**Background**

Fire brigades need to put water on fires in tunnels, halls and underground garages where no crew can stand. They want a tracked firefighting robot: a battery-driven, radio-controlled carrier with a remotely aimed water monitor. A special-vehicle workshop will build 40 a year.

**Goals**

- Deliver 1,500 L/min with 10 bar at the inlet, withstand 16 bar, and throw at least 30 m.
- Aim at least 80° to either side, 10° down and 70° up, at 10°/s, and hold the aim against the jet. Change between solid jet and fog.
- Drive at about 3.2 km/h and climb a 50 % ramp with the monitor aboard.
- Tow, or drag its charged hose, with 1,900 N.
- Carry 650 kg, monitor equipment included, and turn on the spot on dry concrete with any load.
- Run for one hour at full power.
- Show the operator the way ahead and the fire, even when fog fills the view.
- Keep itself wet near flames when the jet is shut.

**Constraints**

- Pass a 900 mm doorway. Fit a vehicle bay 1,500 mm long and 1,000 mm high with the jet level.
- Weigh no more than 550 kg, and clear rubble 45 mm high.
- The hose is a 75 mm line with a Storz B coupling.
- A stop, or a lost radio link, must halt all motion through two independent channels without software, and shut the water within 10 s.
- Two people must be able to push a dead machine away.
- The monitor equipment must lift off as one unit.
- It works in spray, soot and mud. Charging follows EN 62485-2.
- The workshop cuts, folds, welds and machines in small batches. It has no press tools or moulds for this product.

**Design reasoning**

**What the jet does to a half-tonne machine**

At 1,500 L/min I want about 35 m/s at the nozzle, so the orifice needs 0.025 / 35 = about 710 mm². That speed uses 6.1 of the 10 bar and leaves 3.9 bar for the waterway. At 16 bar the flow rises to about 1,900 L/min and the recoil to 31.6 kg/s x 45 m/s = 1,400 N.

The jet sits 768 mm above ground. Fired sideways and 15° down, where the recoil also lifts, it tips the machine with 1,400 x (0.97 x 0.768 + 0.26 x 0.39) = 1,180 Nm. A mass of 470 kg on tracks 780 mm wide resists with 4,610 x 0.39 = 1,800 Nm, if its centre is in the middle. Sliding needs a friction of 0.32. So the weight belongs low, and outriggers aren't needed.

**Tracks, and the turn on the spot**

One motor with a differential would need steering brakes. Two separate drives steer by themselves, so each rear sprocket gets a 48 V, 1,500 W motor and a 60:1 planetary wheel reducer. Each gives 4.6 x 60 x 0.88 = 240 Nm, and 475 Nm at peak. The sprocket moves 720 mm of track per turn: 2.2 km/h at 3,100 rpm, and 3.2 km/h with a weakened field at 4,430 rpm.

The hardest duty is the turn. With 936 mm of track down, 600 mm between tracks and a friction of 0.8, each sprocket needs 165 Nm at 470 kg. It needs 302 Nm with 450 kg of payload, of which the monitor is 60, and 372 Nm with the full 650 kg. Motors with a peak of 7 Nm would give 370 and leave it turning in an arc at full load, and a slower reducer would lose the speed. So the motors peak at 9 Nm: 9 x 60 x 0.88 = 475 Nm, against 400 if the machine grows to its limit of 550 kg. That takes 35 x 9 / 4.6 = 68 A, and the controllers give 80 at peak.

The ramp takes about 2,300 N with rolling resistance, against 4,190 N rated at both tracks. A spring brake of 8 Nm on each motor holds 480 Nm at the sprocket. A hand disconnect in each hub frees a dead machine for pushing.

The rubber belts have 36 links of 72 mm. At this speed springs would add height and joints for little, so three road rollers a side run in rigid frames. If one roller carries a whole loaded side, 5.2 kN, each of its two 6204 bearings takes 2.6 kN. The idler sits in a sliding fork with 40 mm of travel, pushed by an M16 screw that is reached from the frame's rear.

**Where 120 kg of battery goes**

Four 12 V, 105 Ah AGM batteries hold 5.0 kWh against a draw of 2 x 35 A x 48 V + 240 W = 3.6 kW, or 75 A. In one hour AGM gives about 60 % of its rating, so 75 / 0.6 = 125 Ah would only just do. They must grow to 140 Ah, which adds 40 kg and needs a larger battery bay and hull opening, for which the height limit leaves room. Lithium would be lighter, but needs cell management, and weight at the floor is useful here. The batteries stand in one row on the hull's floor. Their 307 mm length passes the hull's 312 mm opening. Two screws press a plate against the row, which may vary by 10 mm.

The hull is a folded tub of 4.76 mm S235, with its floor 60 mm up and drain heads at 53 mm. The 6.35 mm rear deck carries 5,800 N. Spread over a 330 mm span and 587 mm of plate, that gives about 61 MPa. Charging gas leaves through 40 cm² of bow slots, where 105 Ah needs 28 and 140 Ah will need 38. Fresh air enters over the splash wall's lip, through 10 x 360 mm = 36 cm².

**Water round two corners**

Everything from inlet to nozzle has a bore of about 50 mm. A larger bore would lose less pressure, but every swivel, seal and valve would grow with it.

Hoses could cross the joints, but a charged hose fights the aim. Instead both axes use one design of wet swivel: a hollow stainless spindle in a hard-anodised 6061 housing. Water passes through four windows between two rotary seals. At 16 bar each seal pushes with 1,708 mm² x 1.6 MPa = 2.7 kN. The two thrusts oppose each other and cancel in the spindle.

The neck between the swivels bends a 68 mm pipe at a radius of 36 mm, which no tube bender does. Mitred welds would leave seams in the waterway, so it is sand-cast in A356 with 7 mm walls. Recoil bends its foot with 1,400 x 0.19 = 266 Nm, or 14 MPa.

A 40 mm baffle in the 50 mm barrel forms the ring orifice, 707 mm² and 5 mm wide. A strainer with 3.5 mm slots protects it. A sleeve with 20 mm of travel gathers the flared water into a solid jet, or frees it as fog. A branch ahead of the main valve feeds a cooling sprinkler, opened by hand before entry.

**Holding the aim**

The jet's line passes through the tilt axis and 7 mm beside the pan axis, so recoil turns the pan with only 10 Nm. Spur gears would need a brake. A single-start worm with a lead angle of 4.8° holds by itself. The 40 W gearmotor of 66:1 and the 40-tooth wheel give 2,640:1, so 5,300 rpm becomes 12°/s. Before losses that is 190 Nm. I count on 45 Nm, which puts 1.1 kN on the worm and its angular contact bearings.

**Stopping without software**

One stop channel drops the main contactor, and the other drops the motor controllers' enable line. The brakes then close by spring. The same channels release two relays ahead of the monitor's drives. The water valve stays open only while fed, and shuts in 6 s from its own capacitors.

**What forty a year asks of the shapes**

The hull, track frames, tub and roof are laser-cut and folded, then welded and powder-coated. Shafts, rollers and pipe fittings are turned from bar. Swivel housings and gear cases are machined from solid. Only the neck needs a pattern. Motors, reducers, tracks, valve, cameras, worm wheels, bearings and seals are bought.

**Wires past water**

The monitor's electronics sit in a box on the unit's left, behind a bulkhead. Wet drives, angle sensors and the pressure sensor have moulded plugs, and the cameras have coax. Each lead has its own hole in the box's gland seals. The head's leads loop round the neck, with 345 mm free for the pan. One cable with a plug at each end joins the unit to the carrier. A drive camera sits in the box's front wall, 283 mm below the jet, since fog can blind the day and thermal cameras in the head.

**Putting it together, and getting back in**

The welded hull comes first, then track frames, drives and belts, electrics and batteries, and the decks. The monitor unit's base drops four studs into posts and is locked from outside. The pan swivel and its pipework are built and pressure-tested before the roof closes. The rear deck comes off for fuses and controls with the monitor in place. All four batteries need it lifted off, because their hold-down bars are also screwed down beneath it.

**Check against the brief**

- Flow of 1,500 L/min: to be tested. The waterway's loss is estimated at 3.5 bar.
- Throw of 30 m, and strength and tightness at 16 bar: to be tested.
- Aim: range met, 92° each way, 15° down, 80° up. The drives give 12°/s by calculation; speed and holding under the jet are to be tested.
- Solid jet and fog: to be tested.
- Speed of 3.2 km/h, ramp and 1,900 N pull: met by calculation for the drives, on ground that grips. The hitch and the inlet pipe's mounting are to be load-tested.
- Payload of 650 kg: deck strength met by calculation for an evenly spread load, 61 MPa against 235; the whole carrier is to be load-tested.
- Turning on the spot: met by calculation up to the full 650 kg, 475 Nm against 372; to be tested.
- One hour at full power: missed by calculation, at about 50 minutes, since AGM gives less at high current; to be tested.
- View ahead in fog, and self-cooling: to be tested.
- Doorway: met, 780 mm wide. Bay: met, about 1,340 mm long at the head's widest sweep and 872 mm high.
- Mass: 470 to 490 kg by estimate, up to 530 with the larger batteries. Their bay, the sprockets' brakes and guards, and whatever the stronger motors and reducers weigh beyond the estimate must share the 20 kg left below 550; to be weighed.
- Clearance: met, 53 mm on firm ground.
- Storz B inlet and lift-off unit: met; four locking screws, one cable plug and the hose free the unit.
- Two stop channels: provided in the wiring, to be tested, as is the valve's closing in 6 s.
- Pushing a dead machine: about 500 N by estimate, to be tested. It then has no brake and can run away on a ramp, so each sprocket needs its own spring brake, sized for the 50 % ramp and held off by hand while pushing. Its place at the hub has still to be worked out. The model below lacks this brake, the sprocket guards, and the larger batteries with their bay; all three hold up its release.
- Charging air: met for 105 Ah, 36 cm² in and 40 out against 28. For 140 Ah the inlet misses 38, so the splash wall must end 12 mm below the ledge instead of 10. EN 62485-2 also keeps sparks about half a metre from these batteries' vents. The carrier board begins 60 mm behind the row, and the isolator, buttons and charge socket about 350 mm behind it. Their contacts and the board's relays must be proved sealed or be moved.
- Spray, soot and mud: shaft seals, gaskets and vent shields are drawn; whether they keep water and grit out is to be tested.

Weak spots remain. Two motor-bridge chips are estimated above their 150 °C limit, which must be solved before boards are ordered. The neck's clip boss freezes only slightly ahead of its feeding wall, so the first casting is cut open there and every neck is pressure-tested. The relay read-backs still need firmware. The sprockets run open at the stern, where people push and reach the stop button; each needs a guard where belt and teeth meet. Its edges must follow the belt to 70 mm ahead of the sprocket's axis, yet clear the upper run's sag and the lower run's rise over stones. It must also cover the turning hub bolts, and open there only for the disconnect. How to do both has still to be worked out. The teeth also rise into the belt's windows, where a finger on top of the belt can be caught, so the guard must cover the belt's top there too. The handbook also keeps hands off the belts while the machine is driven or pushed.

design.py (build123d, millimetres) builds the pieces and their assembly, and ends with product, the parts list, where each made piece names the folder of its shop programs. Its other words: bodies: what moves as one, the first standing still; joins: how the copies of a body hold; joints: a tree, each at 0 in the pose drawn; stops: copies that meet at the end of a range; couples: gears, screws, belts and cables; rolls: how it runs on the floor; order: each copy with the way it comes from, and how far; show: about six seconds of the product at work; along: threaded on before the wire is fixed; carries: the load of its use; yearly: how many are made in a year; spec: the ratings, loads, sizes and flows of such a product; drives: what moves each axis; tools: tool points with their payload; harnesses: wires and cables with their ends, holds and runs, cut to length. Part 1 of 5:

FILE: design.py
"""Tracked firefighting robot: a battery carrier on rubber tracks, with a pan-and-tilt water monitor on its deck."""
import math
from functools import cache

from build123d import *


X, Y, Z = Vector(1, 0, 0), Vector(0, 1, 0), Vector(0, 0, 1)  # forward, left, up
HEADING = Rot(0, 0, 90)  # as assembled, the robot heads along +y
CUT = Mode.SUBTRACT
SIDES = {"right": -1, "left": 1}

# ---- Stock and standards
SHEET_2, SHEET_3, SHEET_5, PLATE_6, PLATE_10, PLATE_13, PLATE_19 = 1.9, 3.04, 4.76, 6.35, 9.53, 12.7, 19.05
SEAL_TAPE = 6
BEND_R = {SHEET_2: 2.5, SHEET_3: 4, SHEET_5: 6, SEAL_TAPE: 7, PLATE_6: 12}
PITCH = {3: 0.5, 4: 0.7, 5: 0.8, 6: 1, 8: 1.25, 10: 1.5, 12: 1.75, 16: 2}
CLEAR = {3: 3.4, 4: 4.5, 5: 5.5, 6: 6.6, 8: 9, 10: 11, 12: 13.5, 16: 17.5}
G_1_8, G_1_4, G_3_8, G_1_2, G_3_4, G_2, G_2_1_2 = 9.73, 13.16, 16.66, 20.96, 26.44, 59.61, 75.18  # ISO 228 pipe threads
PITCH |= {G_1_8: 0.907, G_1_4: 1.337, G_3_8: 1.337, G_1_2: 1.814, G_3_4: 1.814, G_2: 2.309, G_2_1_2: 2.309}
CLEAR[G_1_4] = 14
TAP_DEPTH = {4: 9, 5: 8.5, 6: 14, 8: 16, 10: 24, 12: 27, G_3_8: 14}  # of blind threads
RIVET_HOLE, GLAND_HOLE = 4.2, {16: 16.3, 20: 20.3}
CLINCH = {4: (5.4, 7.9), 5: (6.4, 8.7)}  # hole, body
PANEL_HOLE = 22.3  # IEC 60947-5-1
SEAM = 0.1  # gap at a weld
SLIP = 0.6  # a side, where one coated weldment slides over another
TIGHT = 0.01  # bearing seats are k5 on shafts and M7 in housings; shoulders take the thrust
END_FLOAT = 0.1  # keeps a screw's pull off a bearing's balls

# ---- Tracks 180 x 72 x 36 and running gear
LINK, LINKS, SPROCKET_TEETH = 72, 36, 10
TRACK_W, TRACK_Y, TRACK_R, CARCASS_R, WHEEL_R = 180, 300, 141, 125, 110
WHEEL_X = LINK * (LINKS - SPROCKET_TEETH) / 4
HORN_IN, HORN_OUT, HORN_H, TREAD_HALF = 15.5, 32, 20, 14
FRAME_REAR, FRAME_FRONT, FRAME_TOP, FRAME_LOW, FRAME_HALF = -291, 512, 225, 66, 72
FRAME_IN = FRAME_HALF - SHEET_5
ROLLER_XS, ROLLER_R, ROLLER_HALF = (-198, 30, 295), 56, 60
ROLLER_Z = TRACK_R - WHEEL_R + ROLLER_R
MUD_SEAL = 7  # shaft seals outside the rollers' and idlers' bearings, packed with grease
ROLLER_SEAT = ROLLER_HALF - MUD_SEAL - 1 - 14  # bearing 6204
TROUGH_HALF, TROUGH_Z, TROUGH_FRONT = 45, 205, 325  # the upper run is set to 10 to 15 of sag, and has room for 26
TROUGH_LOW = TROUGH_Z - SHEET_5
TOP_ROLLER_X, TOP_PIN_FLAT, TOP_PIN_Y = 40, 7.5, 25
TOP_ROLLER_Z = TROUGH_Z + TOP_PIN_FLAT
BOSSES = [(x, z) for x in (-120, 150, 420) for z in (110, 190)]  # frame to hull
FORK_REAR, FORK_Z, FORK_H, FORK_IN, FORK_TRAVEL = 280, 175, 40, 57, 40
FORK_RESERVE = 12  # more thread, for a long or stretched track
FORK_HEEL, GUIDE_L = 38, 140  # slackened fully, the fork's heels meet the lower guide bars
THRUST_X, SCREW_Z, IDLER_SEAT = -270, 158, 15
HUB_PCD, HUB_PILOT, HUB_FACE, HUB_WEB = 100, 55, 133, 12
DRIVE_PCD, DRIVE_PILOT, DRIVE_FLANGE, MOTOR_D = 150, 116, 10, 110
# The motors give 4.6 Nm, 9 at peak, up to 3100 rpm (2.2 km/h), and their 1500 W with a weakened field up to 4430 rpm (3.2 km/h).
# At 88 % that is 240 Nm a sprocket, 475 at peak. A turn on the spot on dry concrete takes 160 to 185, 290 to 330 with 450 kg aboard,
# and 370 to 400 with the full 650 kg.
DRIVE_RATIO = 60
LEAD_NOTCH_D, LEAD_NOTCH_UP = 32, 57  # lets the motor's leads pass; the reducer's flange seals over it

# ---- Hull
HULL_HALF, HULL_FLOOR, HULL_TOP, HULL_MOUTH = 185, 60, 352, 156
HULL_IN, FLOOR_TOP = HULL_HALF - SHEET_5, HULL_FLOOR + SHEET_5
STERN_X, TAIL_X, LEDGE_Z, BOW_X = -531, -586, 250, 585
STERN = [(-535, HULL_FLOOR), (-535, 90), (TAIL_X, 140), (TAIL_X, LEDGE_Z), (STERN_X, LEDGE_Z), (STERN_X, HULL_TOP)]
BOW = [(BOW_X, HULL_TOP), (BOW_X, 130), (548, 90), (548, HULL_FLOOR)]
STERN_FACE, TAIL_FACE = STERN_X - SHEET_3, TAIL_X - SHEET_3
DRIVE_Y = HULL_HALF + PLATE_13
RING_SEAT = TRACK_Y - DRIVE_Y + PLATE_19 / 2
GASKET, GASKET_GAP, SPACER_D = 3, 2, 12  # foam, squeezed down to a steel spacer at each screw
DECK_Z = HULL_TOP + GASKET_GAP
DECK_TOP = DECK_Z + PLATE_6
RIM_Y, END_BAR_W = 165, 26
END_BAR_XS = (STERN_X + END_BAR_W / 2, BOW_X - END_BAR_W / 2)
RIM_SCREWS = [(x, s * RIM_Y) for x in (-470, -275, -80, 130, 340, 550) for s in (-1, 1)]
NUT_BLOCK, NUT_BLOCK_L, NUT_BLOCK_THREAD = 15.875, 50, 9
DECK_SCREWS = RIM_SCREWS + [(x, 0) for x in END_BAR_XS]
MOUNTS = [(x, s * 160) for x in (90, 470) for s in (-1, 1)]  # module to deck
DECK_SEAM, CROSS_BAR_W, CROSS_BAR_Y = 60, 40, 145  # the deck behind this seam comes off with the module in place
DECK_CLIPS = {(-361, 105): 80, (-349, 160): 75}  # the module cable's place and heading at each clip
SIDE_SCREWS = {10: [(-240, 271), (-109, 271)], 6: [(-60, 322), (118, 288)]}  # blank off the threads for attachments
# Charging needs 1 m3/h of air, or 28 cm2 in and out (EN 62485-2): in through the tail's slots (61 cm2), out under the deck's front edge (40 cm2).
BOW_VENT, BOW_VENT_Z, SHIELD_X, DRIP_EDGE = (90, 7.5), 333, 613, 7
BILGE_DRAINS = [(x, s * 135) for x in (-505, 518) for s in (-1, 1)]  # one in each corner of the floor
LIMBER = 16  # the bulkheads' corners are cut off, and let water run along the hull's sides
CHEEK_FRONT, CHEEK_TAIL, CHEEK_LOW, CHEEK_NOSE_Z, CHEEK_TAIL_H = -400, -551, 295, 355, 28
CHEEK_NOTCH = (-451, -426, 332)  # from, to, floor: the seat of a load platform's rear bar
CHEEK_SCREWS = [(-518, 332), (-518, 310), (-443, 310)]
CHEEK_DOUBLER = [(-529, 298, 3), (-431, 298, 3), (-431, 322, 3), (-506, 322, 5), (-506, 341, 3), (-529, 341, 3)]
EYE_Z, EYE_D, EYE_BORE = 333, 36, 20  # DIN 580 M8
SHACKLE_D, SHACKLE_W, SHACKLE_L = 6, 12, 48  # its pin and bow, and the room inside
LASHING_Z = 338
RAIL_TABS = [(-284, -266), (-240, -156), (-113, 110), (153, 237), (263, 281), (330, 540)]
BOX_HALF, BOX_REAR, BOX_TOP, BOX_LOW = 60, -622, 342, 180
BOX_IN = BOX_HALF - SHEET_5
BRACKET_Y, BRACKET_TAB = BOX_IN - SLIP - PLATE_10 / 2, (192, 228)  # tabs through the rear wall place the rear box's brackets
BOX_SHELL = [(-578, BOX_TOP), (BOX_REAR, 322), (BOX_REAR, BOX_LOW)]
BOX_SCREWS = [(-603, 272), (-579, 272), (-603, 236)]
GUIDE_PIN, TOW_PIN = (-556, 328), (-605, 120)
HITCH_HALF, HITCH_LOW, HITCH_TOP, HITCH_JAW, LUG_R = 52, 144, 178, 25.4, 18  # the jaw takes a tow rope's thimble or hook
LUG_OUT = HITCH_JAW / 2 + PLATE_10
TOW_PIN_D, TOW_PIN_L = 16, 55
HITCH_SCREWS = [(s * 37, (HITCH_LOW + HITCH_TOP) / 2) for s in (-1, 1)]  # y, z
CONTROLS = {"stop": (-138, 296), "reset": (-95, 326), "isolator": (100, 320), "charge": (148, 320), "module": (88, 276)}  # y, z

# ---- Supply and equipment in the hull
BATTERY_L, BATTERY_W, BATTERY_H, POLE_Y, MAT, SHIM = 307, 169, 211, 115, 3, 2
BATTERY_STEP = BATTERY_W + SHIM
BAY_REAR, BAY_FRONT, BAY_FLANGE = -160, 540, 37
PACK_REAR = BAY_FRONT - 4 * BATTERY_STEP
JACK_SCREWS = [(s * 95, 172) for s in (-1, 1)]  # y, z: they clamp a row of batteries that is up to 10 longer or shorter
BATTERY_XS = [PACK_REAR + BATTERY_W / 2 + k * BATTERY_STEP for k in range(4)]
BATTERY_Z = FLOOR_TOP + MAT
BATTERY_TOP = BATTERY_Z + BATTERY_H
POLE_TOP = BATTERY_TOP + 4
CLAMP_Y, CLAMP_REACH, CLAMP_BAR, CLAMP_PAD = 60, 23, 25.4, 10
CLAMP_Z = BATTERY_TOP + 0.7 * CLAMP_PAD  # foam pads take up the batteries' differing heights
PANEL_Z, PANEL_REAR, PANEL_FRONT, PANEL_HALF = 205, -440, -200, 132
PANEL_TOP = PANEL_Z + SHEET_5
POSTS = [(x, s * y) for x, y in ((-400, 70), (-212, 120)) for s in (-1, 1)]
CONTROLLER_AT, CONVERTER_AT = (-350, 234), (-226, 210)  # x, z: on thermal paste on the hull's sides, which give off their heat
CONTACTOR_AT, MINUS_AT, CARRIER_BOARD_AT = (-402, 0), (-335, 0), (-254, -60)
FUSE_AT, AUX_FUSE_AT = (-238, 62), (-238, 18)  # all their bolts lie under the rear deck
CONTROLLER_FEET = [(x, y) for x in (-50, 50) for y in (-32, 32)]
CONTACTOR_FEET, MINUS_FEET = [(-31, 0), (31, 0)], [(0, -44), (0, 44)]
FUSE_FEET, CONVERTER_FEET = [(-29, 0), (29, 0)], [(-43, 0), (43, 0)]
CARRIER_BOARD, ACTUATOR_BOARD, BOARD_T, STANDOFF_H = (100, 96), (130, 96), 1.6, 10

# ---- Module
MODULE_REAR, MODULE_FRONT, MODULE_HALF, CORNER = 25, 620, 380, 22
MOUNT_H, MOUNT_W, STUD_D, POST_BORE = 31.5, 38.1, 20, 21
LOCK_Z, LOCK_APEX = 13, 6.5  # each post's locking screw: above the deck, and from its cone's apex to the stud's axis
BASE_Z = DECK_TOP + MOUNT_H
BASE_TOP = BASE_Z + PLATE_10
TUB_Z = BASE_TOP + SHEET_3
TRAY_TOP, ROOF_Z, STEP_Z, NOSE_Z = 508, 594, 572, 556
RAMP_TOP, RAMP_FOOT, NOSE_X, ROOF_KNEE, LID_KNEE = 298, 332, 492, 526, 540
SPINE_HALF, WAIST_HALF, FLANK_Y, BOX_Y, LID_LIP, PAD = 55, 92, -185, 335, 35, 3
BULKHEAD = [(MODULE_REAR + SHEET_3 + SEAM, SPINE_HALF + 0.5), (345, SPINE_HALF + 0.5), (382, WAIST_HALF + 0.5), (MODULE_FRONT - SHEET_3 - SEAM, WAIST_HALF + 0.5)]
RIM_W, RIM_Z = 14, ROOF_Z - 4  # carries the lid's seal; the lid comes down on the walls
HINGE_Z, HINGE_XS, DOOR_LEAN, DOOR_OPEN, DOOR_REAR = 438, (125, 425), 13, 104, 32
HINGE_OUT, HINGE_REACH, HINGE_RIVETS = 4, 17, (-20, 20)
LATCH_X, KNOB_X = 228, 177
LATCH_PIN, LATCH_RIVETS, KEEPER_RIVETS = (-22, ROOF_Z + 9), (2, 20), (-98, -112)
RING_NUTS = [(x, s * 354) for x in (MODULE_REAR + 30, MODULE_FRONT - 30) for s in (-1, 1)]
RAIL_X, RAIL_L, RAIL_W, RAIL_SCREWS = 325, 400, 25.4, (-170, 0, 170)
ROOF_SCREWS_REAR, ROOF_SCREWS_FRONT = [(-35, 440), (35, 440)], [(60, 440)]  # y, z
CHEEK_BOLTS = [(-204, 420), (-204, 475)]
LID_SCREWS_REAR, LID_SCREWS_FRONT = [(165, 574)], [(140, 534), (290, 534)]
ANTENNA_AT, GLAND_AT, RECEIVER_AT = (107, 308), (356, 36), (245, 532)
BREATHER_AT, ACTUATOR_BOARD_AT, VIDEO_AT = (165, 132), (280, 235), (530, 260)
RECEPTACLE_AT, RECEPTACLE_DIP, DRIVE_CAMERA_AT = (155, 445), 30, (215, 485)  # y, z on the box's rear and front wall
RECEIVER_SCREWS = (-11, 11)
VIDEO_FEET = [(x, y) for x in (-40, 40) for y in (-46, 46)]
BOX_GLANDS, BOX_GLAND_Z = {205: 16, 262: 16, 318: 20}, 440  # x and thread

# ---- Waterway
PIPE_Z, PAN_X, TILT_Z, PAN, TILT = 518, 450, 768, 23, -3
PAN_SWING, TILT_SWING, SLEEVE_TRAVEL = 190, 100, 20  # from stop to stop
PAN_RANGE, TILT_RANGE = (-PAN_SWING / 2, PAN_SWING / 2), (-18, TILT_SWING - 18)
PAN_LIMIT = PAN_SWING / 2 - 3  # the controller's; in tilt it keeps within -15 and 80
INLET_X, INLET_HOLE, STANDPIPE_X, TAPPING_X, VALVE_X, VALVE_HALF = 34, 92, 70, 142, 258, 62
SADDLE_XS, SADDLE_Y, SADDLE_REACH = (112, 182), 43, 46
MAKE_UP = 2.5  # the pipe threads may end so much longer or shorter
STANDPIPE_FOOT, STANDPIPE_TOP, COCK_Z, COCK_TURN = PIPE_Z + 25, 690, 668, -25
PEDESTAL_POSTS = [(x, y) for x in (-52, 52) for y in (62, -86)]
COLLAR_PCD = 137

# ---- Swivel, the same for pan and tilt: z along the spindle, x through the ports
HOUSING_D, HOUSING_HALF, FLAT_X, PORT_D, PORT_FLANGE, PORT_FLANGE_D = 126, 48, 52, 54, 10, 87
WATER_D, PORT_THREAD, END_THREAD, WHEEL_BORE, SPIGOT_D = 50, 12, 18, 30, 58
PORT_SEAT, CHAMBER_D, GALLERY = 3.5, 74, (88, -21, 21)  # the gallery leads the water round to all four windows: diameter, from, to
WORM_CAP, PORT_CAP = (40, 5, 4), (70, 8, 52, 8)  # square, thickness, corner; square, corner, boss and its height
PORT_SCREWS = [(a, b) for a in (-27, 27) for b in (-27, 27)]
SPINDLE_D, SHOULDER_D, SPINDLE_FACE, FLANGE_D, FLANGE_T, FLANGE_PCD = 65, 70, 60, 110, 10, 94
SEAL_Z, SEAL_W, SEAL_D, BEARING_Z, BEARING_D = 27, 7, 80, 38, 85
SUPPORT_Z, HUB_SEAT = SEAL_Z + SEAL_W, -HOUSING_HALF - END_FLOAT
LAND_D, WAIST_D = SPINDLE_D - 0.08, SPINDLE_D - 3  # the bearing slides over the lands, and the seal over the windows, without touching
LEAD_IN_D, LEAD_IN_L = SPINDLE_D - 4, 3.6  # for the seals' lips, ISO 6194-1
WEEP_D, WEEP_Z = 3.5, BEARING_Z - 1  # what passes a seal leaves here, ahead of the bearing
STOP_D, STOP_L, STOP_PCD, STOP_PLAY, STOP_DEPTH = 8, 14, 98, 0.3, 4.5  # pins in the spindle's flange run in a rebate of the housing's rim
STOP_HOLE = STOP_D - 0.02
FLANGE_ANGLES = (-30, 30, 90, 150, 210)
CASE_ANGLES, CASE_PCD, CASE_END, CASE_BORE = (33, 147, 240, 300), 106, -88, 90
GEAR_MODULE, GEAR_TEETH, GEAR_Z, GEAR_W, WORM_Y, WORM_D, WORM_LEAD, BACKLASH = 2, 40, -68, 16, 52.2, 24, 6.3, 0.2  # a lead angle of 4.8 degrees
WORM_SCREWS = [(a, b) for a in (-14.5, 14.5) for b in (-14.5, 14.5)]
CAP_RING, CAP_RING_H = (26, 29.9), 2 - END_FLOAT  # stops the worm bearing's outer ring
COVER_Z = CASE_END - PLATE_6
ENCODER_SCREWS = [(0, -21), (0, 21)]
O_RING, O_GROOVE_W, O_GROOVE_H = 2.5, 3.4, 1.95

# ---- Neck and head: x along the jet, z up from the tilt axis
NECK_D, NECK_BORE, NECK_BEND, NECK_CRANK = 68, 54, 36, 89
NECK_H = TILT_Z - PIPE_Z - SPINDLE_FACE
NECK_FACE = NECK_BEND - NECK_CRANK
NECK_CLIP_X, NECK_CLIP_Z, NECK_BOSS_D = -45, 104, 18
JET_Y = NECK_FACE + SPINDLE_FACE
HOOD_REAR, HOOD_FRONT, HOOD_HALF, HOOD_TOP, HOOD_EAVE, HOOD_LOW, HOOD_FLAT = -78, 228, 118, 96, 80, -62, 68
HOOD_TOP_SCREWS, SIGHT_SCREWS = [(73, -30), (73, 30)], [(208, -16), (208, 16)]
HOOD_SIDE_SCREWS = [(HOOD_FRONT - 13, 66), (HOOD_FRONT - 13, 0)]  # x, z
BRACE_SCREWS = [(x, HOOD_LOW + 7) for x in (85, 132)]
CRADLE_X = FLAT_X + PORT_FLANGE
CRADLE_FRONT = HOOD_FRONT - 1
CAMERA_Y, CAMERA_Z, HEAD_GLAND = 82, 0, (-82, 32)
CAMERA_SCREWS = [(-15, -15), (15, 15)]
BARREL_END, WEB_FRONT, SLEEVE_X, SLEEVE_L, SLEEVE_FLAT, PUSH_X, PUSH_Z = 212, 180, 86, 140, 37, 168, 58
SLEEVE_FLAT_L = PUSH_X - SLEEVE_X + 10
RIB_Y, RIB_FOOT, CRADLE_FOOT, CRADLE_TIE = 43.5, -36, -42, 36
NECK_BUNDLE, MODULE_CABLE = 10, 11.5


# ---------------------------------------------------------------- Sketches and features
def at_x(x):
    return Plane.YZ.offset(x)


def at_y(y):
    """Sketch coordinates are x and z; it is extruded toward -y."""
    return Plane.XZ.offset(-y)


def at_z(z):
    return Plane.XY.offset(z)


def spot(at, way=Z, x=None):
    """A place whose z axis points along way."""
    return Plane(Vector(at), x_dir=x or (Y if abs(Vector(way).X) > 0.9 else X), z_dir=way).location


def circle(d, angles, x=0, y=0):
    """Points on a bolt circle."""
    return [(x + d / 2 * math.cos(math.radians(a)), y + d / 2 * math.sin(math.radians(a))) for a in angles]


def lifted(points, z, about=(0, 0)):
    return [(about[0] + x, about[1] + y, z) for x, y in points]


def board_holes(size):
    return [(a * (size[0] / 2 - 5), b * (size[1] / 2 - 5)) for a in (-1, 1) for b in (-1, 1)]


def outline(plane, corners):
    """A closed sketch through corners (u, v) or (u, v, radius)."""
    points, runs = [Vector(c[0], c[1]) for c in corners], []
    for k, (p, corner) in enumerate(zip(points, corners)):
        if len(corner) == 2:
            runs.append([p])
            continue
        a, b = (points[k - 1] - p).normalized(), (points[(k + 1) % len(points)] - p).normalized()
        half, r = math.radians(a.get_angle(b)) / 2, corner[2]
        runs.append([p + a * (r / math.tan(half)), p + (a + b).normalized() * (r / math.sin(half) - r), p + b * (r / math.tan(half))])
    with BuildSketch(plane) as sketch:
        with BuildLine():
            for k, run in enumerate(runs):
                if (runs[k - 1][-1] - run[0]).length > 1e-6:
                    Line(runs[k - 1][-1], run[0])
                if len(run) == 3:
                    ThreePointArc(*run)
        make_face()
    return sketch.sketch


def section(plane, path, t):
    """The section of a folded sheet that lies to the left of path."""
    points, r, near, far = [Vector(p) for p in path], BEND_R[t], [], []
    ways = [(b - a).normalized() for a, b in zip(points, points[1:])]
    for k, p in enumerate(points):
        a, b = ways[max(k - 1, 0)], ways[min(k, len(ways) - 1)]
        q, turn = p + Z.cross(a + b) * (t / (1 + a.dot(b))), a.cross(b).Z
        near.append((p.X, p.Y, r + t * (turn > 0)) if a != b else (p.X, p.Y))
        far.append((q.X, q.Y, r + t * (turn < 0)) if a != b else (q.X, q.Y))
    return outline(plane, near + far[::-1])


def chamfered(profile):
    """Radius and z of a turned profile whose corners are (diameter, z) or (diameter, z, chamfer)."""
    points, out = [Vector(c[0] / 2, c[1]) for c in profile], []
    for k, (p, corner) in enumerate(zip(points, profile)):
        out += [p + (q - p).normalized() * corner[2] for q in (points[k - 1], points[(k + 1) % len(points)])] if len(corner) == 3 else [p]
    return [(p.X, p.Y) for p in out]


def spin(profile, mode=Mode.ADD):
    revolve(outline(Plane.XZ, chamfered(profile)), Axis.Z, mode=mode)


def tube(bore, d, z0, z1, c=0):
    """The profile of a ring or bar."""
    edge = (c,) if c else ()
    return [(bore, z0, *edge[:bool(bore)]), (d, z0, *edge), (d, z1, *edge), (bore, z1, *edge[:bool(bore)])]


def both_ends(half):
    """A turned profile and its mirror image about z = 0."""
    return half + [(c[0], -c[1], *c[2:]) for c in half[::-1]]


def rectangle(u0, u1, v0, v1, r=0):
    return [(u, v, r) if r else (u, v) for u, v in ((u0, v0), (u1, v0), (u1, v1), (u0, v1))]


def block(x0, x1, y0, y1, z0, z1, r=0, mode=Mode.ADD):
    extrude(outline(at_z(z0), rectangle(x0, x1, y0, y1, r)), z1 - z0, mode=mode)


def rods(points, way, d, length, mode=Mode.ADD):
    with Locations(*[spot(p, way) for p in points]):
        Cylinder(d / 2, length, align=(Align.CENTER, Align.CENTER, Align.MIN), mode=mode)


def holes(points, way, d, depth):
    rods(points, way, d, depth, CUT)


def drilled(points, way, d, depth):
    """Blind holes that end in the drill's point."""
    holes(points, way, d, depth)
    with Locations(*[spot(Vector(p) + way * depth, way) for p in points]):
        Cone(d / 2, 0, 0.3 * d, align=(Align.CENTER, Align.CENTER, Align.MIN), mode=CUT)


def core_size(d):
    """The stock drill for a thread."""
    size = d - PITCH[d]
    return round(size + 0.001, 1) if size < 13 else round(size * 2) / 2


def tapped(points, way, d, depth=None):
    """Blind threads, drilled three pitches deeper."""
    depth = depth or TAP_DEPTH[d]
    drilled(points, way, core_size(d), depth + 3 * PITCH[d])
    holes(points, way, d, depth)


def countersunk(points, way, d, t):
    """Holes for ISO 10642 screws."""
    holes(points, way, CLEAR[d], t)
    with Locations(*[spot(p, way) for p in points]):
        Cone(1.12 * d, d / 2, 0.62 * d, align=(Align.CENTER, Align.CENTER, Align.MIN), mode=CUT)


def hexagon(flats, z0, z1, mode=Mode.ADD):
    extrude(outline(at_z(z0), circle(flats / math.cos(math.pi / 6), range(0, 360, 60))), z1 - z0, mode=mode)


def turned(profile):
    with BuildPart() as piece:
        spin(profile)
    return piece.part


# ---------------------------------------------------------------- Hull
def make_hull_tub():
    with BuildPart() as tub:
        path = [(-HULL_MOUTH, HULL_TOP), (-HULL_HALF, HULL_TOP), (-HULL_HALF, HULL_FLOOR), (HULL_HALF, HULL_FLOOR), (HULL_HALF, HULL_TOP), (HULL_MOUTH, HULL_TOP)]
        extrude(section(at_x(0), path, SHEET_5), 600, both=True)
        side = [c for end in (STERN, BOW) for c in (end[0], *[(*p, 5) for p in end[1:-1]], end[-1])]
        extrude(outline(at_y(0), side), 200, both=True, mode=Mode.INTERSECT)
        holes([(-WHEEL_X, -HULL_HALF, TRACK_R)], Y, MOTOR_D + 3, 2 * HULL_HALF)
        holes([(-WHEEL_X, -HULL_HALF, TRACK_R + LEAD_NOTCH_UP)], Y, LEAD_NOTCH_D, 2 * HULL_HALF)
        holes([(x, -HULL_HALF, z) for x, z in BOSSES], Y, CLEAR[12], 2 * HULL_HALF)
        holes([(x, -HULL_HALF, z) for x, z in CHEEK_SCREWS], Y, CLEAR[8], 2 * HULL_HALF)
        holes(lifted(RIM_SCREWS, HULL_TOP), -Z, CLEAR[6], SHEET_5)
        holes(lifted(POSTS, HULL_FLOOR), Z, 12 + 2 * SEAM, SHEET_5)
        holes(lifted(BILGE_DRAINS, HULL_FLOOR), Z, G_3_8, SHEET_5)
        for d, points in SIDE_SCREWS.items():
            holes([(x, -HULL_HALF, z) for x, z in points], Y, d, 2 * HULL_HALF)
        holes([(x, y, z) for x, z, y in lifted(CONTROLLER_FEET, -HULL_HALF, CONTROLLER_AT)], Y, 4, 2 * HULL_HALF)
        holes([(x, y, z) for x, z, y in lifted(CONVERTER_FEET, -HULL_HALF, CONVERTER_AT)], Y, 4, SHEET_5)
    return tub.part


def on_slope(part, y=0):
    """A point so far up the inside of the rear wall's lower slope."""
    low, high = (Vector(x, y, z) for x, z in STERN[1:3])
    return low + (high - low) * part


def make_rear_wall():
    with BuildPart() as wall:
        extrude(section(at_y(0), STERN, SHEET_3), HULL_HALF, both=True)
        with BuildSketch(at_x(TAIL_X)):
            with Locations((-122, 196), (122, 196)), GridLocations(0, 12, 1, 7):
                SlotOverall(88, 5)  # air comes in here
            with Locations(*[(s * BRACKET_Y, sum(BRACKET_TAB) / 2) for s in (-1, 1)]):
                Rectangle(PLATE_10 + 2 * SEAM, BRACKET_TAB[1] - BRACKET_TAB[0] + 2 * SEAM)
        extrude(amount=-SHEET_3, mode=CUT)
        holes([(STERN_X, y, z) for y, z in CONTROLS.values()], -X, PANEL_HOLE, SHEET_3)
        holes([(TAIL_X, y, z) for y, z in HITCH_SCREWS], -X, CLEAR[10], SHEET_3)
        holes([on_slope(0.32, s * 150) for s in (-1, 1)], (on_slope(1) - on_slope(0)).cross(Y), 8, SHEET_3)  # drains behind the splash wall
    return wall.part


def make_splash_wall():
    """Stands inside the vents: air passes over its lip, and water runs out below"""
    foot, top = on_slope(0.24) + (SHEET_2, 0, SEAM), LEDGE_Z - 10
    with BuildPart() as wall:
        extrude(section(at_y(0), [(foot.X, foot.Z), (foot.X, top), (TAIL_X + 14, top)], SHEET_2), HULL_IN - SEAM, both=True)
    return wall.part


def make_front_wall():
    with BuildPart() as wall:
        extrude(section(at_y(0), BOW, SHEET_3), HULL_HALF, both=True)
        with BuildSketch(at_x(BOW_X)):
            with Locations((0, BOW_VENT_Z)), GridLocations(BOW_VENT[0] + 10, 2 * BOW_VENT[1], 3, 2):
                SlotOverall(*BOW_VENT)  # warm air and the batteries' gas leave here
        extrude(amount=SHEET_3, mode=CUT)
    return wall.part


def make_vent_shield():
    """Keeps spray off the front vents. It is open below; the deck roofs it, with a slit all round that lets no gas gather"""
    face = BOW_X + SHEET_3
    with BuildPart() as shield:
        extrude(section(at_z(HULL_TOP), [(face, -RIM_Y), (SHIELD_X, -RIM_Y), (SHIELD_X, RIM_Y), (face, RIM_Y)], SHEET_3), -70)
    return shield.part


def make_cross_bar():
    """Carries the gasket under the deck's seam, and comes out for the batteries"""
    with BuildPart() as bar:
        block(-CROSS_BAR_W / 2, CROSS_BAR_W / 2, SLIP - HULL_MOUTH, HULL_MOUTH - SLIP, -SHEET_5, 0, 2)
        countersunk([(0, s * CROSS_BAR_Y, 0) for s in (-1, 1)], -Z, 5, SHEET_5)
    return bar.part


def make_cross_bar_seat():
    """Welded under the hull's rim"""
    with BuildPart() as seat:
        block(-CROSS_BAR_W / 2, CROSS_BAR_W / 2, -9, 23, -PLATE_6, 0, 3)
        holes([(0, 0, 0)], -Z, 5, PLATE_6)
    return seat.part


def make_end_bar():
    with BuildPart() as bar:
        block(-END_BAR_W / 2, END_BAR_W / 2, SEAM - HULL_MOUTH, HULL_MOUTH - SEAM, -SHEET_5, 0)
        holes([(0, 0, 0)], -Z, CLEAR[6], SHEET_5)
        holes([(BOW_X - END_BAR_W / 2 - BAY_FRONT - CLAMP_REACH, s * CLAMP_Y, 0) for s in (-1, 1)], -Z, 22, SHEET_5)  # for the socket wrench
    return bar.part


def make_nut_block():
    """Welded tight under the rim at each deck screw; its blind thread lets no water in"""
    with BuildPart() as nut:
        block(-NUT_BLOCK_L / 2, NUT_BLOCK_L / 2, -NUT_BLOCK / 2, NUT_BLOCK / 2, -NUT_BLOCK, 0)
        tapped([(0, 0, 0)], -Z, 6, NUT_BLOCK_THREAD)
    return nut.part


def make_cheek_doubler():
    """Welded inside the hull's side; it takes the cheek's screws"""
    with BuildPart() as doubler:
        extrude(outline(at_y(0), CHEEK_DOUBLER), PLATE_10 / 2, both=True)
        holes([(x, -PLATE_10 / 2, z) for x, z in CHEEK_SCREWS], Y, 8, PLATE_10)
    return doubler.part


def make_battery_bulkhead():
    """Its face toward the batteries is at x = 0; the clamp bars screw to its flange."""
    half, shoulder = HULL_IN - SEAM, BATTERY_TOP - 16
    with BuildPart() as plate:
        extrude(section(at_y(0), [(0, FLOOR_TOP), (0, CLAMP_Z), (-BAY_FLANGE, CLAMP_Z)], SHEET_5), half, both=True)
        edge = [(half - LIMBER, FLOOR_TOP), (half, FLOOR_TOP + LIMBER), (half, shoulder), (85, shoulder, 3), (85, CLAMP_Z)]
        extrude(outline(at_x(0), edge + [(-c[0], *c[1:]) for c in edge[::-1]]), -BAY_FLANGE, mode=Mode.INTERSECT)
        holes([(0, y, z) for y, z in JACK_SCREWS], -X, CLEAR[10], SHEET_5)
        holes([(-CLAMP_REACH, s * CLAMP_Y, CLAMP_Z) for s in (-1, 1)], -Z, CLEAR[8], SHEET_5)
    return plate.part


def make_battery_plate():
    """Two screws in the rear bulkhead press it against the batteries; its face toward them is at x = 0."""
    with BuildPart() as plate:
        extrude(outline(at_x(0), rectangle(-BATTERY_L / 2, BATTERY_L / 2, 0, BATTERY_H, 3)), -SHEET_5)
    return plate.part


def make_battery_stop():
    """Keeps the batteries from sliding sideways."""
    with BuildPart() as stop:
        extrude(outline(at_y(0), rectangle(BAY_REAR + 2, BAY_FRONT - 20, 0, 25)), SHEET_5 / 2, both=True)
    return stop.part


def drive_plate_blank():
    with BuildPart() as plate:
        corners = [(-532, 58, 10), (TAIL_X, 125, 10), (TAIL_X, 246, 4), (-560, 246, 10), (-520, 275, 10), (-288, 275, 6), (-288, 184, 10), (-390, 58, 10)]
        extrude(outline(at_y(0), corners), PLATE_13 / 2, both=True)
        holes([(-WHEEL_X, -PLATE_13 / 2, TRACK_R)], Y, DRIVE_PILOT, PLATE_13)
        holes([(x, -PLATE_13 / 2, z) for x, z in circle(DRIVE_PCD, range(0, 360, 60), -WHEEL_X, TRACK_R)], Y, 8, PLATE_13)
    return plate.part


def make_drive_plate():
    """Doubles the hull's side and carries the wheel reducer."""
    blank = drive_plate_blank()
    with BuildPart() as plate:
        add(blank)
        holes([(-WHEEL_X, -PLATE_13 / 2, TRACK_R + LEAD_NOTCH_UP)], Y, LEAD_NOTCH_D, PLATE_13)
    return plate.part


def make_lashing_rail():
    with BuildPart() as rail:
        tabs = [c for a, b in RAIL_TABS for c in ((a, 7), (a, 19, 6), (b, 19, 6), (b, 7))]
        extrude(outline(at_z(0), [(560, 7, 2), (560, 0), (-388, 0), (-388, 7, 2)] + tabs), PLATE_6 / 2, both=True)
    return rail.part


PANEL_POST = [(0, -4), (12, -4, 0.5), (12, 0), (19.05, 0), (19.05, PANEL_Z - FLOOR_TOP, 0.5), (0, PANEL_Z - FLOOR_TOP)]
STUD_GROOVE_Z = DECK_TOP + LOCK_Z - TUB_Z - (STUD_D / 2 - LOCK_APEX)
STUD_GROOVE = [(STUD_D, STUD_GROOVE_Z), (STUD_D - 6, STUD_GROOVE_Z + 3), (STUD_D - 6, STUD_GROOVE_Z + 6), (STUD_D, STUD_GROOVE_Z + 9)]
MODULE_STUD = [(0, -42), (STUD_D, -42, 2.5), *STUD_GROOVE, (STUD_D, 0), (30, 0), (30, 5, 1), (0, 5)]


def make_module_post():
    with BuildPart() as post:
        block(-MOUNT_W / 2, MOUNT_W / 2, -MOUNT_W / 2, MOUNT_W / 2, 0, MOUNT_H)
        holes([(0, 0, 0)], Z, POST_BORE, MOUNT_H)
        holes([(0, 0, LOCK_Z)], Y, 10, MOUNT_W / 2)
    return post.part


def make_module_stud():
    """Stays in the module and drops into a post, whose cone-pointed screw, turned from outside, draws it down by its groove"""
    return turned(MODULE_STUD)


def make_panel_post():
    with BuildPart() as post:
        spin(PANEL_POST)
        tapped([(0, 0, PANEL_Z - FLOOR_TOP)], -Z, 6)
    return post.part


def make_rear_box_bracket():
    """Stiffens the tail above the hitch, and carries the rear box"""
    with BuildPart() as bracket:
        corners = [*rectangle(TAIL_FACE, TAIL_X, *BRACKET_TAB), (TAIL_FACE, LEDGE_Z + SHEET_3), (-564, LEDGE_Z + SHEET_3), (-564, 286, 5), (-616, 286, 5), (-616, BOX_LOW + 2, 5), (TAIL_FACE, BOX_LOW + 2)]
        extrude(outline(at_y(0), corners), PLATE_10 / 2, both=True)
        holes([(x, -PLATE_10 / 2, z) for x, z in BOX_SCREWS], Y, 8, PLATE_10)
    return bracket.part


def make_hitch_doubler():
    """Welded inside the tail, between its vents; it takes the hitch's screws"""
    with BuildPart() as doubler:
        extrude(outline(at_x(0), rectangle(-70, 70, HITCH_LOW + 2, LEDGE_Z - 16, 5)), PLATE_10)
        holes([(0, y, z) for y, z in HITCH_SCREWS], X, 10, PLATE_10)
    return doubler.part


def make_hitch_plate():
    with BuildPart() as plate:
        extrude(outline(at_x(0), rectangle(-HITCH_HALF, HITCH_HALF, HITCH_LOW, HITCH_TOP, 6)), -PLATE_10)
        holes([(0, y, z) for y, z in HITCH_SCREWS], -X, CLEAR[10], PLATE_10)
    return plate.part


def make_hitch_lug():
    """Its shoulder lies under the hitch plate's edge."""
    (x, z), face, top = TOW_PIN, TAIL_FACE - PLATE_10, HITCH_TOP - 6
    with BuildPart() as lug:
        corners = [(face, top), (face - 10, top, 5), (x - LUG_R, z + LUG_R, 20), (x - LUG_R, z - LUG_R, LUG_R - 1), (x + LUG_R, z - LUG_R, LUG_R - 1), (x + LUG_R, z + 12, 5),
                   (face + 6, HITCH_LOW), (face, HITCH_LOW)]
        extrude(outline(at_y(0), corners), PLATE_10 / 2, both=True)
        holes([(x, -PLATE_10 / 2, z)], Y, TOW_PIN_D + 0.5, PLATE_10)
    return lug.part


def make_rear_box_shell():
    with BuildPart() as shell:
        extrude(section(at_y(0), BOX_SHELL, SHEET_3), BOX_IN, both=True)
        holes([(BOX_REAR, 0, 225)], X, 12, SHEET_3)
    return shell.part


def make_rear_box_side():
    face, ledge = TAIL_FACE - 1, LEDGE_Z + SHEET_3 + 1
    with BuildPart() as side:
        corners = [(STERN_FACE - 1, BOX_TOP, 2), BOX_SHELL[0], (*BOX_SHELL[1], 7), BOX_SHELL[2], (face, BOX_LOW, 2), (face, ledge, 3), (STERN_FACE - 1, ledge, 6)]
        extrude(outline(at_y(0), corners), SHEET_5 / 2, both=True)
        holes([(x, -SHEET_5 / 2, z) for x, z in BOX_SCREWS], Y, CLEAR[8], SHEET_5)
        holes([(GUIDE_PIN[0], -SHEET_5 / 2, GUIDE_PIN[1])], Y, CLEAR[6], SHEET_5)
    return side.part


GUIDE_SHAFT = tube(0, 12.7, -BOX_IN, BOX_IN, 0.5)
GUIDE_ROLLER = tube(13, 34, -18, 18, 1.5)


def make_guide_pin():
    with BuildPart() as pin:
        spin(GUIDE_SHAFT)
        for s in (-1, 1):
            tapped([(0, 0, s * BOX_IN)], Z * -s, 6)
    return pin.part


def make_guide_roller():
    return turned(GUIDE_ROLLER)


def make_deck_cheek():
    """Guards the deck's corner and seats a load platform, which is lashed to the eye bolt in its tail."""
    rear, front, floor = CHEEK_NOTCH
    with BuildPart() as cheek:
        corners = [(CHEEK_FRONT, CHEEK_LOW, 4), (CHEEK_FRONT, CHEEK_NOSE_Z, 3), (front, CHEEK_NOSE_Z, 3), (front, floor, 10), (rear, floor, 10), (rear, DECK_TOP, 3),
                   (STERN_X, DECK_TOP, 6), (CHEEK_TAIL, EYE_Z + CHEEK_TAIL_H / 2, 4), (CHEEK_TAIL, EYE_Z - CHEEK_TAIL_H / 2, 4), (STERN_X, CHEEK_LOW, 8)]
        extrude(outline(at_y(0), corners), PLATE_19 / 2, both=True)
        holes([(x, -PLATE_19 / 2, z) for x, z in CHEEK_SCREWS], Y, CLEAR[8], PLATE_19)
        tapped([(CHEEK_TAIL, 0, EYE_Z)], X, 8)
    return cheek.part


CLIP_REACH = 15
DECK_CLIP_PLACES = [Pos(*at) * Rot(0, 0, heading) * Pos(0, -CLIP_REACH) for at, heading in DECK_CLIPS.items()]


def deck_plate(rear, front):
    block(rear, front, -HULL_HALF + 0.5, HULL_HALF - 0.5, 0, PLATE_6, 4)
    countersunk([(x, y, PLATE_6) for x, y in DECK_SCREWS if rear < x < front], -Z, 6, PLATE_6)


def make_deck():
    """One plain plate; it comes off for the fuses and the carrier board."""
    with BuildPart() as deck:
        deck_plate(STERN_X + 3, DECK_SEAM - SLIP)
        holes([place.position for place in DECK_CLIP_PLACES], Z, 5, PLATE_6)
    return deck.part


def make_front_deck():
    """Carries the module"""
    with BuildPart() as deck:
        deck_plate(DECK_SEAM + SLIP, SHIELD_X + DRIP_EDGE)
    return deck.part


def make_deck_gasket():
    with BuildPart() as gasket:
        block(STERN_X + 3, BOW_X, -178, 178, 0, GASKET, 4)
        block(STERN_X + END_BAR_W, DECK_SEAM - CROSS_BAR_W / 2, -154, 154, 0, GASKET, 4, CUT)
        block(DECK_SEAM + CROSS_BAR_W / 2, BOW_X - END_BAR_W, -154, 154, 0, GASKET, 4, CUT)
        holes(lifted(DECK_SCREWS, 0), Z, SPACER_D, GASKET)
    return gasket.part


def make_battery_mat():
    with BuildPart() as mat:
        block(BAY_REAR + 1, BAY_FRONT - 1, -152, 152, 0, MAT, 5)
        for x, y in BILGE_DRAINS[2:]:
            block(x - 25, x + 35, y - 25, y + 25, 0, MAT, 5, CUT)
    return mat.part


def make_clamp_bar():
    with BuildPart() as bar:
        block(BAY_REAR - BAY_FLANGE, BAY_FRONT + BAY_FLANGE, -CLAMP_BAR / 2, CLAMP_BAR / 2, 0, CLAMP_BAR)
        holes([(BAY_REAR - CLAMP_REACH, 0, 0), (BAY_FRONT + CLAMP_REACH, 0, 0)], Z, CLEAR[8], CLAMP_BAR)
    return bar.part


def make_clamp_pad():
    with BuildPart() as pad:
        block(BAY_REAR + 1, BAY_FRONT - 1, -10, 10, -CLAMP_PAD, 0)
    return pad.part


def make_battery_shim():
    """Keeps a battery from chafing on the next, or on the front bulkhead."""
    with BuildPart() as shim:
        block(0, BATTERY_H, -BATTERY_L / 2 - 1, BATTERY_L / 2 + 1, 0, SHIM, 3)
    return shim.part


PANEL_UNITS = {"Contactor": (CONTACTOR_AT, CONTACTOR_FEET), "Minus bar": (MINUS_AT, MINUS_FEET), "Main fuse": (FUSE_AT, FUSE_FEET), "Fuse block": (AUX_FUSE_AT, FUSE_FEET)}


def make_equipment_panel():
    """Carries the switchgear, the fuses and the carrier board."""
    with BuildPart() as panel:
        block(PANEL_REAR, PANEL_FRONT, -PANEL_HALF, PANEL_HALF, 0, SHEET_5, 5)
        holes(lifted(POSTS, 0), Z, CLEAR[6], SHEET_5)
        holes([p for at, feet in PANEL_UNITS.values() for p in lifted(feet, 0, at)], Z, 4, SHEET_5)
        holes(lifted(board_holes(CARRIER_BOARD), 0, CARRIER_BOARD_AT), Z, 3, SHEET_5)
    return panel.part


def board(size):
    with BuildPart() as pcb:
        block(-size[0] / 2, size[0] / 2, -size[1] / 2, size[1] / 2, 0, BOARD_T)
        holes(lifted(board_holes(size), 0), Z, 3.2, BOARD_T)
    return pcb.part


def make_carrier_board():
    return board(CARRIER_BOARD)


def make_actuator_board():
    return board(ACTUATOR_BOARD)

# ---------------------------------------------------------------- Running gear, y = 0 in the middle of the track
def make_left_frame_half():
    """A track frame is two such angles, with a trough welded between their flanges."""
    with BuildPart() as frame:
        extrude(section(at_x(0), [(FRAME_HALF, 40), (FRAME_HALF, FRAME_TOP), (TROUGH_HALF, FRAME_TOP)], SHEET_5), 600, both=True)
        lobes = [c for x in ROLLER_XS for c in ((x - 60, FRAME_LOW, 20), (x - 32, 48, 20), (x + 32, 48, 20), (x + 60, FRAME_LOW, 20))]
        side = [(FRAME_REAR, FRAME_TOP), (FRAME_REAR, FRAME_LOW, 8), *lobes, (FRAME_FRONT, FRAME_LOW, 20), (FRAME_FRONT, FRAME_TOP)]
        extrude(outline(at_y(0), side), FRAME_HALF, both=True, mode=Mode.INTERSECT)
        holes([(x, FRAME_HALF, ROLLER_Z) for x in ROLLER_XS], -Y, CLEAR[12], SHEET_5)
    return frame.part


def make_right_frame_half():
    left = make_left_frame_half()
    with BuildPart() as frame:
        mirror(left, Plane.XZ)
    return frame.part


def make_frame_trough():
    """The frame's sunken top, open at both ends: the track's guide horns hang in it"""
    path = [(-TROUGH_HALF, FRAME_TOP), (-TROUGH_HALF, TROUGH_LOW), (TROUGH_HALF, TROUGH_LOW), (TROUGH_HALF, FRAME_TOP)]
    with BuildPart() as trough:
        extrude(section(at_x(FRAME_REAR), path, SHEET_5), TROUGH_FRONT - FRAME_REAR)
        block(TOP_ROLLER_X - 42, TOP_ROLLER_X + 42, -TREAD_HALF - 0.5, TREAD_HALF + 0.5, TROUGH_LOW, TROUGH_Z, 2.5, CUT)
        holes([(TOP_ROLLER_X, s * TOP_PIN_Y, TROUGH_LOW) for s in (-1, 1)], Z, CLEAR[6], SHEET_5)
    return trough.part


FRAME_BOSS = tube(0, 38.1, 0, TRACK_Y - FRAME_HALF - HULL_HALF, 1)


def make_frame_boss():
    with BuildPart() as boss:
        spin(FRAME_BOSS)
        tapped([(0, 0, 0)], Z, 12)
    return boss.part


def make_thrust_plate():
    with BuildPart() as plate:
        extrude(outline(at_x(0), rectangle(SEAM - FRAME_IN, FRAME_IN - SEAM, -36, TROUGH_LOW - SEAM - SCREW_Z)), -PLATE_13)
        holes([(0, 0, 0)], -X, SCREW_HOLE, PLATE_13)
    return plate.part


def make_guide_bar():
    """Welded at its ends and along the side away from the fork."""
    with BuildPart() as bar:
        block(-GUIDE_L / 2, GUIDE_L / 2, -6, 6, -PLATE_10 / 2, PLATE_10 / 2, 2)
    return bar.part


def fork_arm(side):
    """Origin on the idler's axis; the axle's screw is sunk in from the given side."""
    rear, low, high = FORK_REAR - WHEEL_X, FORK_Z - FORK_H / 2 - TRACK_R, FORK_Z + FORK_H / 2 - TRACK_R
    with BuildPart() as arm:
        extrude(outline(at_y(0), [(rear, low, 3), (-FORK_HEEL, low), (-FORK_HEEL, -26, 15), (26, -26, 15), (26, high, 30), (rear, high, 3)]), PLATE_10 / 2, both=True)
        countersunk([(0, side * PLATE_10 / 2, 0)], Y * -side, 10, PLATE_10)
    return arm.part


def make_left_fork_arm():
    return fork_arm(1)


def make_right_fork_arm():
    return fork_arm(-1)


def make_fork_yoke():
    with BuildPart() as yoke:
        half = [(14, -17, 6), (28, FORK_Z - SCREW_Z - 18, 6), (FORK_IN, FORK_Z - SCREW_Z - 18), (FORK_IN, FORK_Z - SCREW_Z + 18)]
        extrude(outline(at_x(0), half + [(-c[0], *c[1:]) for c in half[::-1]]), PLATE_19)
        holes([(0, 0, 0)], X, 16, PLATE_19)
    return yoke.part


SCREW_HEX, SCREW_HOLE, SCREW_TAIL, KEY_HEX, KEY_DEPTH = 22.225, 16.5, -33, 8, 10
SCREW_BODY = FORK_REAR - FORK_TRAVEL - 1 - THRUST_X
SCREW_TIP = SCREW_BODY + FORK_TRAVEL + FORK_RESERVE + 22
TENSION_SCREW = [(0, SCREW_TAIL), (16, SCREW_TAIL, 1.5), (16, 0), (26, 0), (26, SCREW_BODY), (13, SCREW_BODY), (13, SCREW_BODY + 5), (16, SCREW_BODY + 5), (16, SCREW_TIP, 1.5), (0, SCREW_TIP)]


def make_tension_screw():
    """Turned by a hexagon key at the frame's open rear end, and locked there by a nut against the thrust plate."""
    with BuildPart() as screw:
        spin(TENSION_SCREW)
        hexagon(SCREW_HEX, SCREW_TAIL, SCREW_TIP, Mode.INTERSECT)
        drilled([(0, 0, SCREW_TAIL)], Z, KEY_HEX - 0.1, KEY_DEPTH + 3)
        hexagon(KEY_HEX, SCREW_TAIL, SCREW_TAIL + KEY_DEPTH, CUT)
    return screw.part


def seal_sleeve(bore, d, length):
    """The profile of a spacer that a shaft seal runs on."""
    return [(bore, 0, 0.3), (d, 0, 0.3), (d, length, 1.5), (bore, length, 0.3)]


IDLER_HUB = IDLER_SEAT + 16 + MUD_SEAL + 1
ROAD_ROLLER = both_ends([(62, 34), (2 * ROLLER_R, 34), (2 * ROLLER_R, ROLLER_HALF, 2), (47 - TIGHT, ROLLER_HALF, 0.5), (47 - TIGHT, ROLLER_SEAT), (41, ROLLER_SEAT)])
ROLLER_AXLE = both_ends([(25.4, ROLLER_SEAT), (20 + TIGHT, ROLLER_SEAT), (20 + TIGHT, FRAME_IN, 0.8), (0, FRAME_IN)])
ROLLER_SPACER = seal_sleeve(20.1, 28, FRAME_IN - ROLLER_SEAT - 14)
IDLER = both_ends([(2 * WHEEL_R, TREAD_HALF, 1), (84, TREAD_HALF), (84, IDLER_HUB, 1), (62 - TIGHT, IDLER_HUB, 0.5), (62 - TIGHT, IDLER_SEAT), (55, IDLER_SEAT)])
IDLER_AXLE = both_ends([(38.1, IDLER_SEAT), (30 + TIGHT, IDLER_SEAT), (30 + TIGHT, FORK_IN, 0.8), (0, FORK_IN)])
IDLER_SPACER = seal_sleeve(30.1, 38, FORK_IN - IDLER_SEAT - 16)
TOP_ROLLER = tube(19.5, 2 * (TRACK_R + WHEEL_R - TOP_ROLLER_Z), -TREAD_HALF, TREAD_HALF, 0.5)
SPROCKET_DRUM = [(140, 86, 1), (156, 86, 1), (156, RING_SEAT), (162, RING_SEAT), (162, HUB_FACE + HUB_WEB, 5), (HUB_PILOT, HUB_FACE + HUB_WEB, 0.5), (HUB_PILOT, HUB_FACE, 1), (140, HUB_FACE)]
HUB_BOLTS = circle(HUB_PCD, range(0, 360, 90))


def make_road_roller():
    return turned(ROAD_ROLLER)


def axle(profile, half, d):
    with BuildPart() as shaft:
        spin(profile)
        for s in (-1, 1):
            tapped([(0, 0, s * half)], Z * -s, d)
    return shaft.part


def make_roller_axle():
    return axle(ROLLER_AXLE, FRAME_IN, 12)


def make_roller_spacer():
    return turned(ROLLER_SPACER)


def make_idler():
    return turned(IDLER)


def make_idler_axle():
    return axle(IDLER_AXLE, FORK_IN, 10)


def make_idler_spacer():
    return turned(IDLER_SPACER)


def make_top_roller():
    return turned(TOP_ROLLER)


TOP_PIN_D, TOP_PIN_HALF, TOP_PIN_SHOULDER = 19.05, 33, TREAD_HALF + 0.2


def make_top_roller_pin():
    """Its flats lie on the floor of the frame's trough."""
    with BuildPart() as pin:
        rods([(-TOP_PIN_HALF, 0, 0)], X, TOP_PIN_D, 2 * TOP_PIN_HALF)
        for s in (-1, 1):
            block(s * (TOP_PIN_SHOULDER), s * TOP_PIN_HALF, -10, 10, TOP_PIN_FLAT, 10, mode=CUT)
        holes([(s * TOP_PIN_Y, 0, TOP_PIN_FLAT) for s in (-1, 1)], -Z, 6, TOP_PIN_D)
    return pin.part


def make_sprocket_drum():
    with BuildPart() as drum:
        spin(SPROCKET_DRUM)
        holes(lifted(HUB_BOLTS, HUB_FACE), Z, CLEAR[12], HUB_WEB)
    return drum.part


def make_sprocket_ring():
    tooth = outline(at_z(0), [(20, 102), (7, 128, 3), (-7, 128, 3), (-20, 102)])
    with BuildPart() as ring:
        with BuildSketch() as plan:
            Circle(WHEEL_R)
            with PolarLocations(0, SPROCKET_TEETH):
                add(tooth)
            fillet(plan.vertices().filter_by(lambda v: abs(Vector(v).length - WHEEL_R) < 0.01 and abs(v.Y) > 1), 5)
        extrude(amount=-PLATE_19)
        holes([(0, 0, 0)], -Z, 156.6, PLATE_19)
    return ring.part


def on_track(links):
    """The place on the track's inner face so many links ahead of the sprocket's top; z points outward."""
    straight, half = (LINKS - SPROCKET_TEETH) / 2, LINKS / 2
    run = links % half
    return Rot(0, 180 * (links % LINKS // half), 0) * Pos(min(run, straight) * LINK - WHEEL_X, 0, 0) * Rot(0, max(run - straight, 0) * 360 / SPROCKET_TEETH, 0) * Pos(0, 0, WHEEL_R)


def make_track():
    with BuildPart() as lug:
        for z, grow in ((8, 4), (32, 0)):
            a, b = 24 + grow, 42 - grow
            add(outline(at_z(z), [(-a, 95), (-a, b), (-grow, b), (2 - grow, 15), (a + 10, 15), (a + 12, 46), (a, 54), (a, 95)]))
        loft()
    with BuildPart() as horn:
        extrude(outline(at_y(0), [(-14, 2), (-7, -HORN_H), (7, -HORN_H), (14, 2)]), (HORN_OUT - HORN_IN) / 2, both=True)
    with BuildPart() as crown:
        with BuildSketch(Plane.XZ):
            SlotCenterToCenter(2 * WHEEL_X, 2 * TRACK_R)
        extrude(amount=TRACK_W / 2, both=True)
        chamfer(crown.edges().filter_by(Plane.XZ), 7)
    with BuildPart() as track:
        with BuildSketch(Plane.XZ):
            SlotCenterToCenter(2 * WHEEL_X, 2 * CARCASS_R)
            SlotCenterToCenter(2 * WHEEL_X, 2 * WHEEL_R, mode=CUT)
        extrude(amount=TRACK_W / 2 + 1, both=True)
        with Locations(*[on_track(k / 2 + 0.25) * Rot(0, 0, 180 * k) for k in range(2 * LINKS)]):
            add(lug.part)
        add(crown.part, mode=Mode.INTERSECT)
        with Locations(*[on_track(k + 0.5) * Pos(0, s * (HORN_IN + HORN_OUT) / 2, 0) for k in range(LINKS) for s in (-1, 1)]):
            add(horn.part)
        with Locations(*[on_track(k) for k in range(LINKS)]):
            Box(40, 22, 44, mode=CUT)  # windows for the sprocket's teeth
    return track.part


# ---------------------------------------------------------------- Module: base, tub, roof, door and lid
PEDESTAL_HOLES = [(PAN_X + x, y) for x, y in PEDESTAL_POSTS]
SADDLE_HOLES = [(x - SADDLE_REACH, s * SADDLE_Y) for x in SADDLE_XS for s in (-1, 1)]
DRAINS = [(260, -100), (60, -300), (585, -300), (320, 344)]


def deck_plan(inset):
    """The module's outline, with its four cut corners."""
    x0, x1, y = MODULE_REAR + inset, MODULE_FRONT - inset, MODULE_HALF - inset
    half = [(x0, CORNER - y, 8), (x0 + CORNER, -y, 8), (x1 - CORNER, -y, 8), (x1, CORNER - y, 8)]
    return half + [(x, -v, r) for x, v, r in half[::-1]]


def base_holes(t, size):
    """The holes that base plate and floor share; size gives each screw's hole."""
    holes(lifted(MOUNTS, 0), Z, STUD_D + 0.3, t)
    holes(lifted(RING_NUTS + DRAINS, 0), Z, CLEAR[10], t)
    holes(lifted([BREATHER_AT], 0), Z, size(G_1_4), t)
    block(PAN_X - 60, PAN_X + 24, -32, 32, 0, t, 12, CUT)  # the pan encoder is changed from below
    holes(lifted(PEDESTAL_HOLES + SADDLE_HOLES, 0), Z, size(8), t)
    holes(lifted(VIDEO_FEET, 0, VIDEO_AT), Z, size(4), t)
    holes(lifted(board_holes(ACTUATOR_BOARD), 0, ACTUATOR_BOARD_AT), Z, size(3), t)


def make_base_plate():
    with BuildPart() as plate:
        extrude(outline(at_z(0), deck_plan(-3)), PLATE_10)
        base_holes(PLATE_10, float)
        holes([(RAIL_X + x, s * (MODULE_HALF + 3 - RAIL_W / 2), 0) for x in RAIL_SCREWS for s in (-1, 1)], Z, 6, PLATE_10)
    return plate.part


def make_side_rail():
    with BuildPart() as rail:
        block(-RAIL_L / 2, RAIL_L / 2, -RAIL_W / 2, RAIL_W / 2, -PLATE_10, 0, 3)
        countersunk([(x, 0, -PLATE_10) for x in RAIL_SCREWS], Z, 6, PLATE_10)
    return rail.part


def make_module_floor():
    with BuildPart() as floor:
        extrude(outline(at_z(0), deck_plan(0)), SHEET_3)
        base_holes(SHEET_3, CLEAR.get)
    return floor.part


def make_tray_wall():
    with BuildPart() as wall:
        path = [(MODULE_REAR, SPINE_HALF), *[c[:2] for c in deck_plan(0)[:4]], (MODULE_FRONT, WAIST_HALF)]
        extrude(section(at_z(TUB_Z), path, SHEET_3), TRAY_TOP - TUB_Z)
        holes([(MODULE_REAR, 0, PIPE_Z)], X, INLET_HOLE, SHEET_3)
        holes([(MODULE_REAR, y, z) for y, z in ROOF_SCREWS_REAR], X, CLEAR[5], SHEET_3)
        holes([(MODULE_FRONT, y, z) for y, z in ROOF_SCREWS_FRONT + CHEEK_BOLTS], -X, CLEAR[5], SHEET_3)
    return wall.part
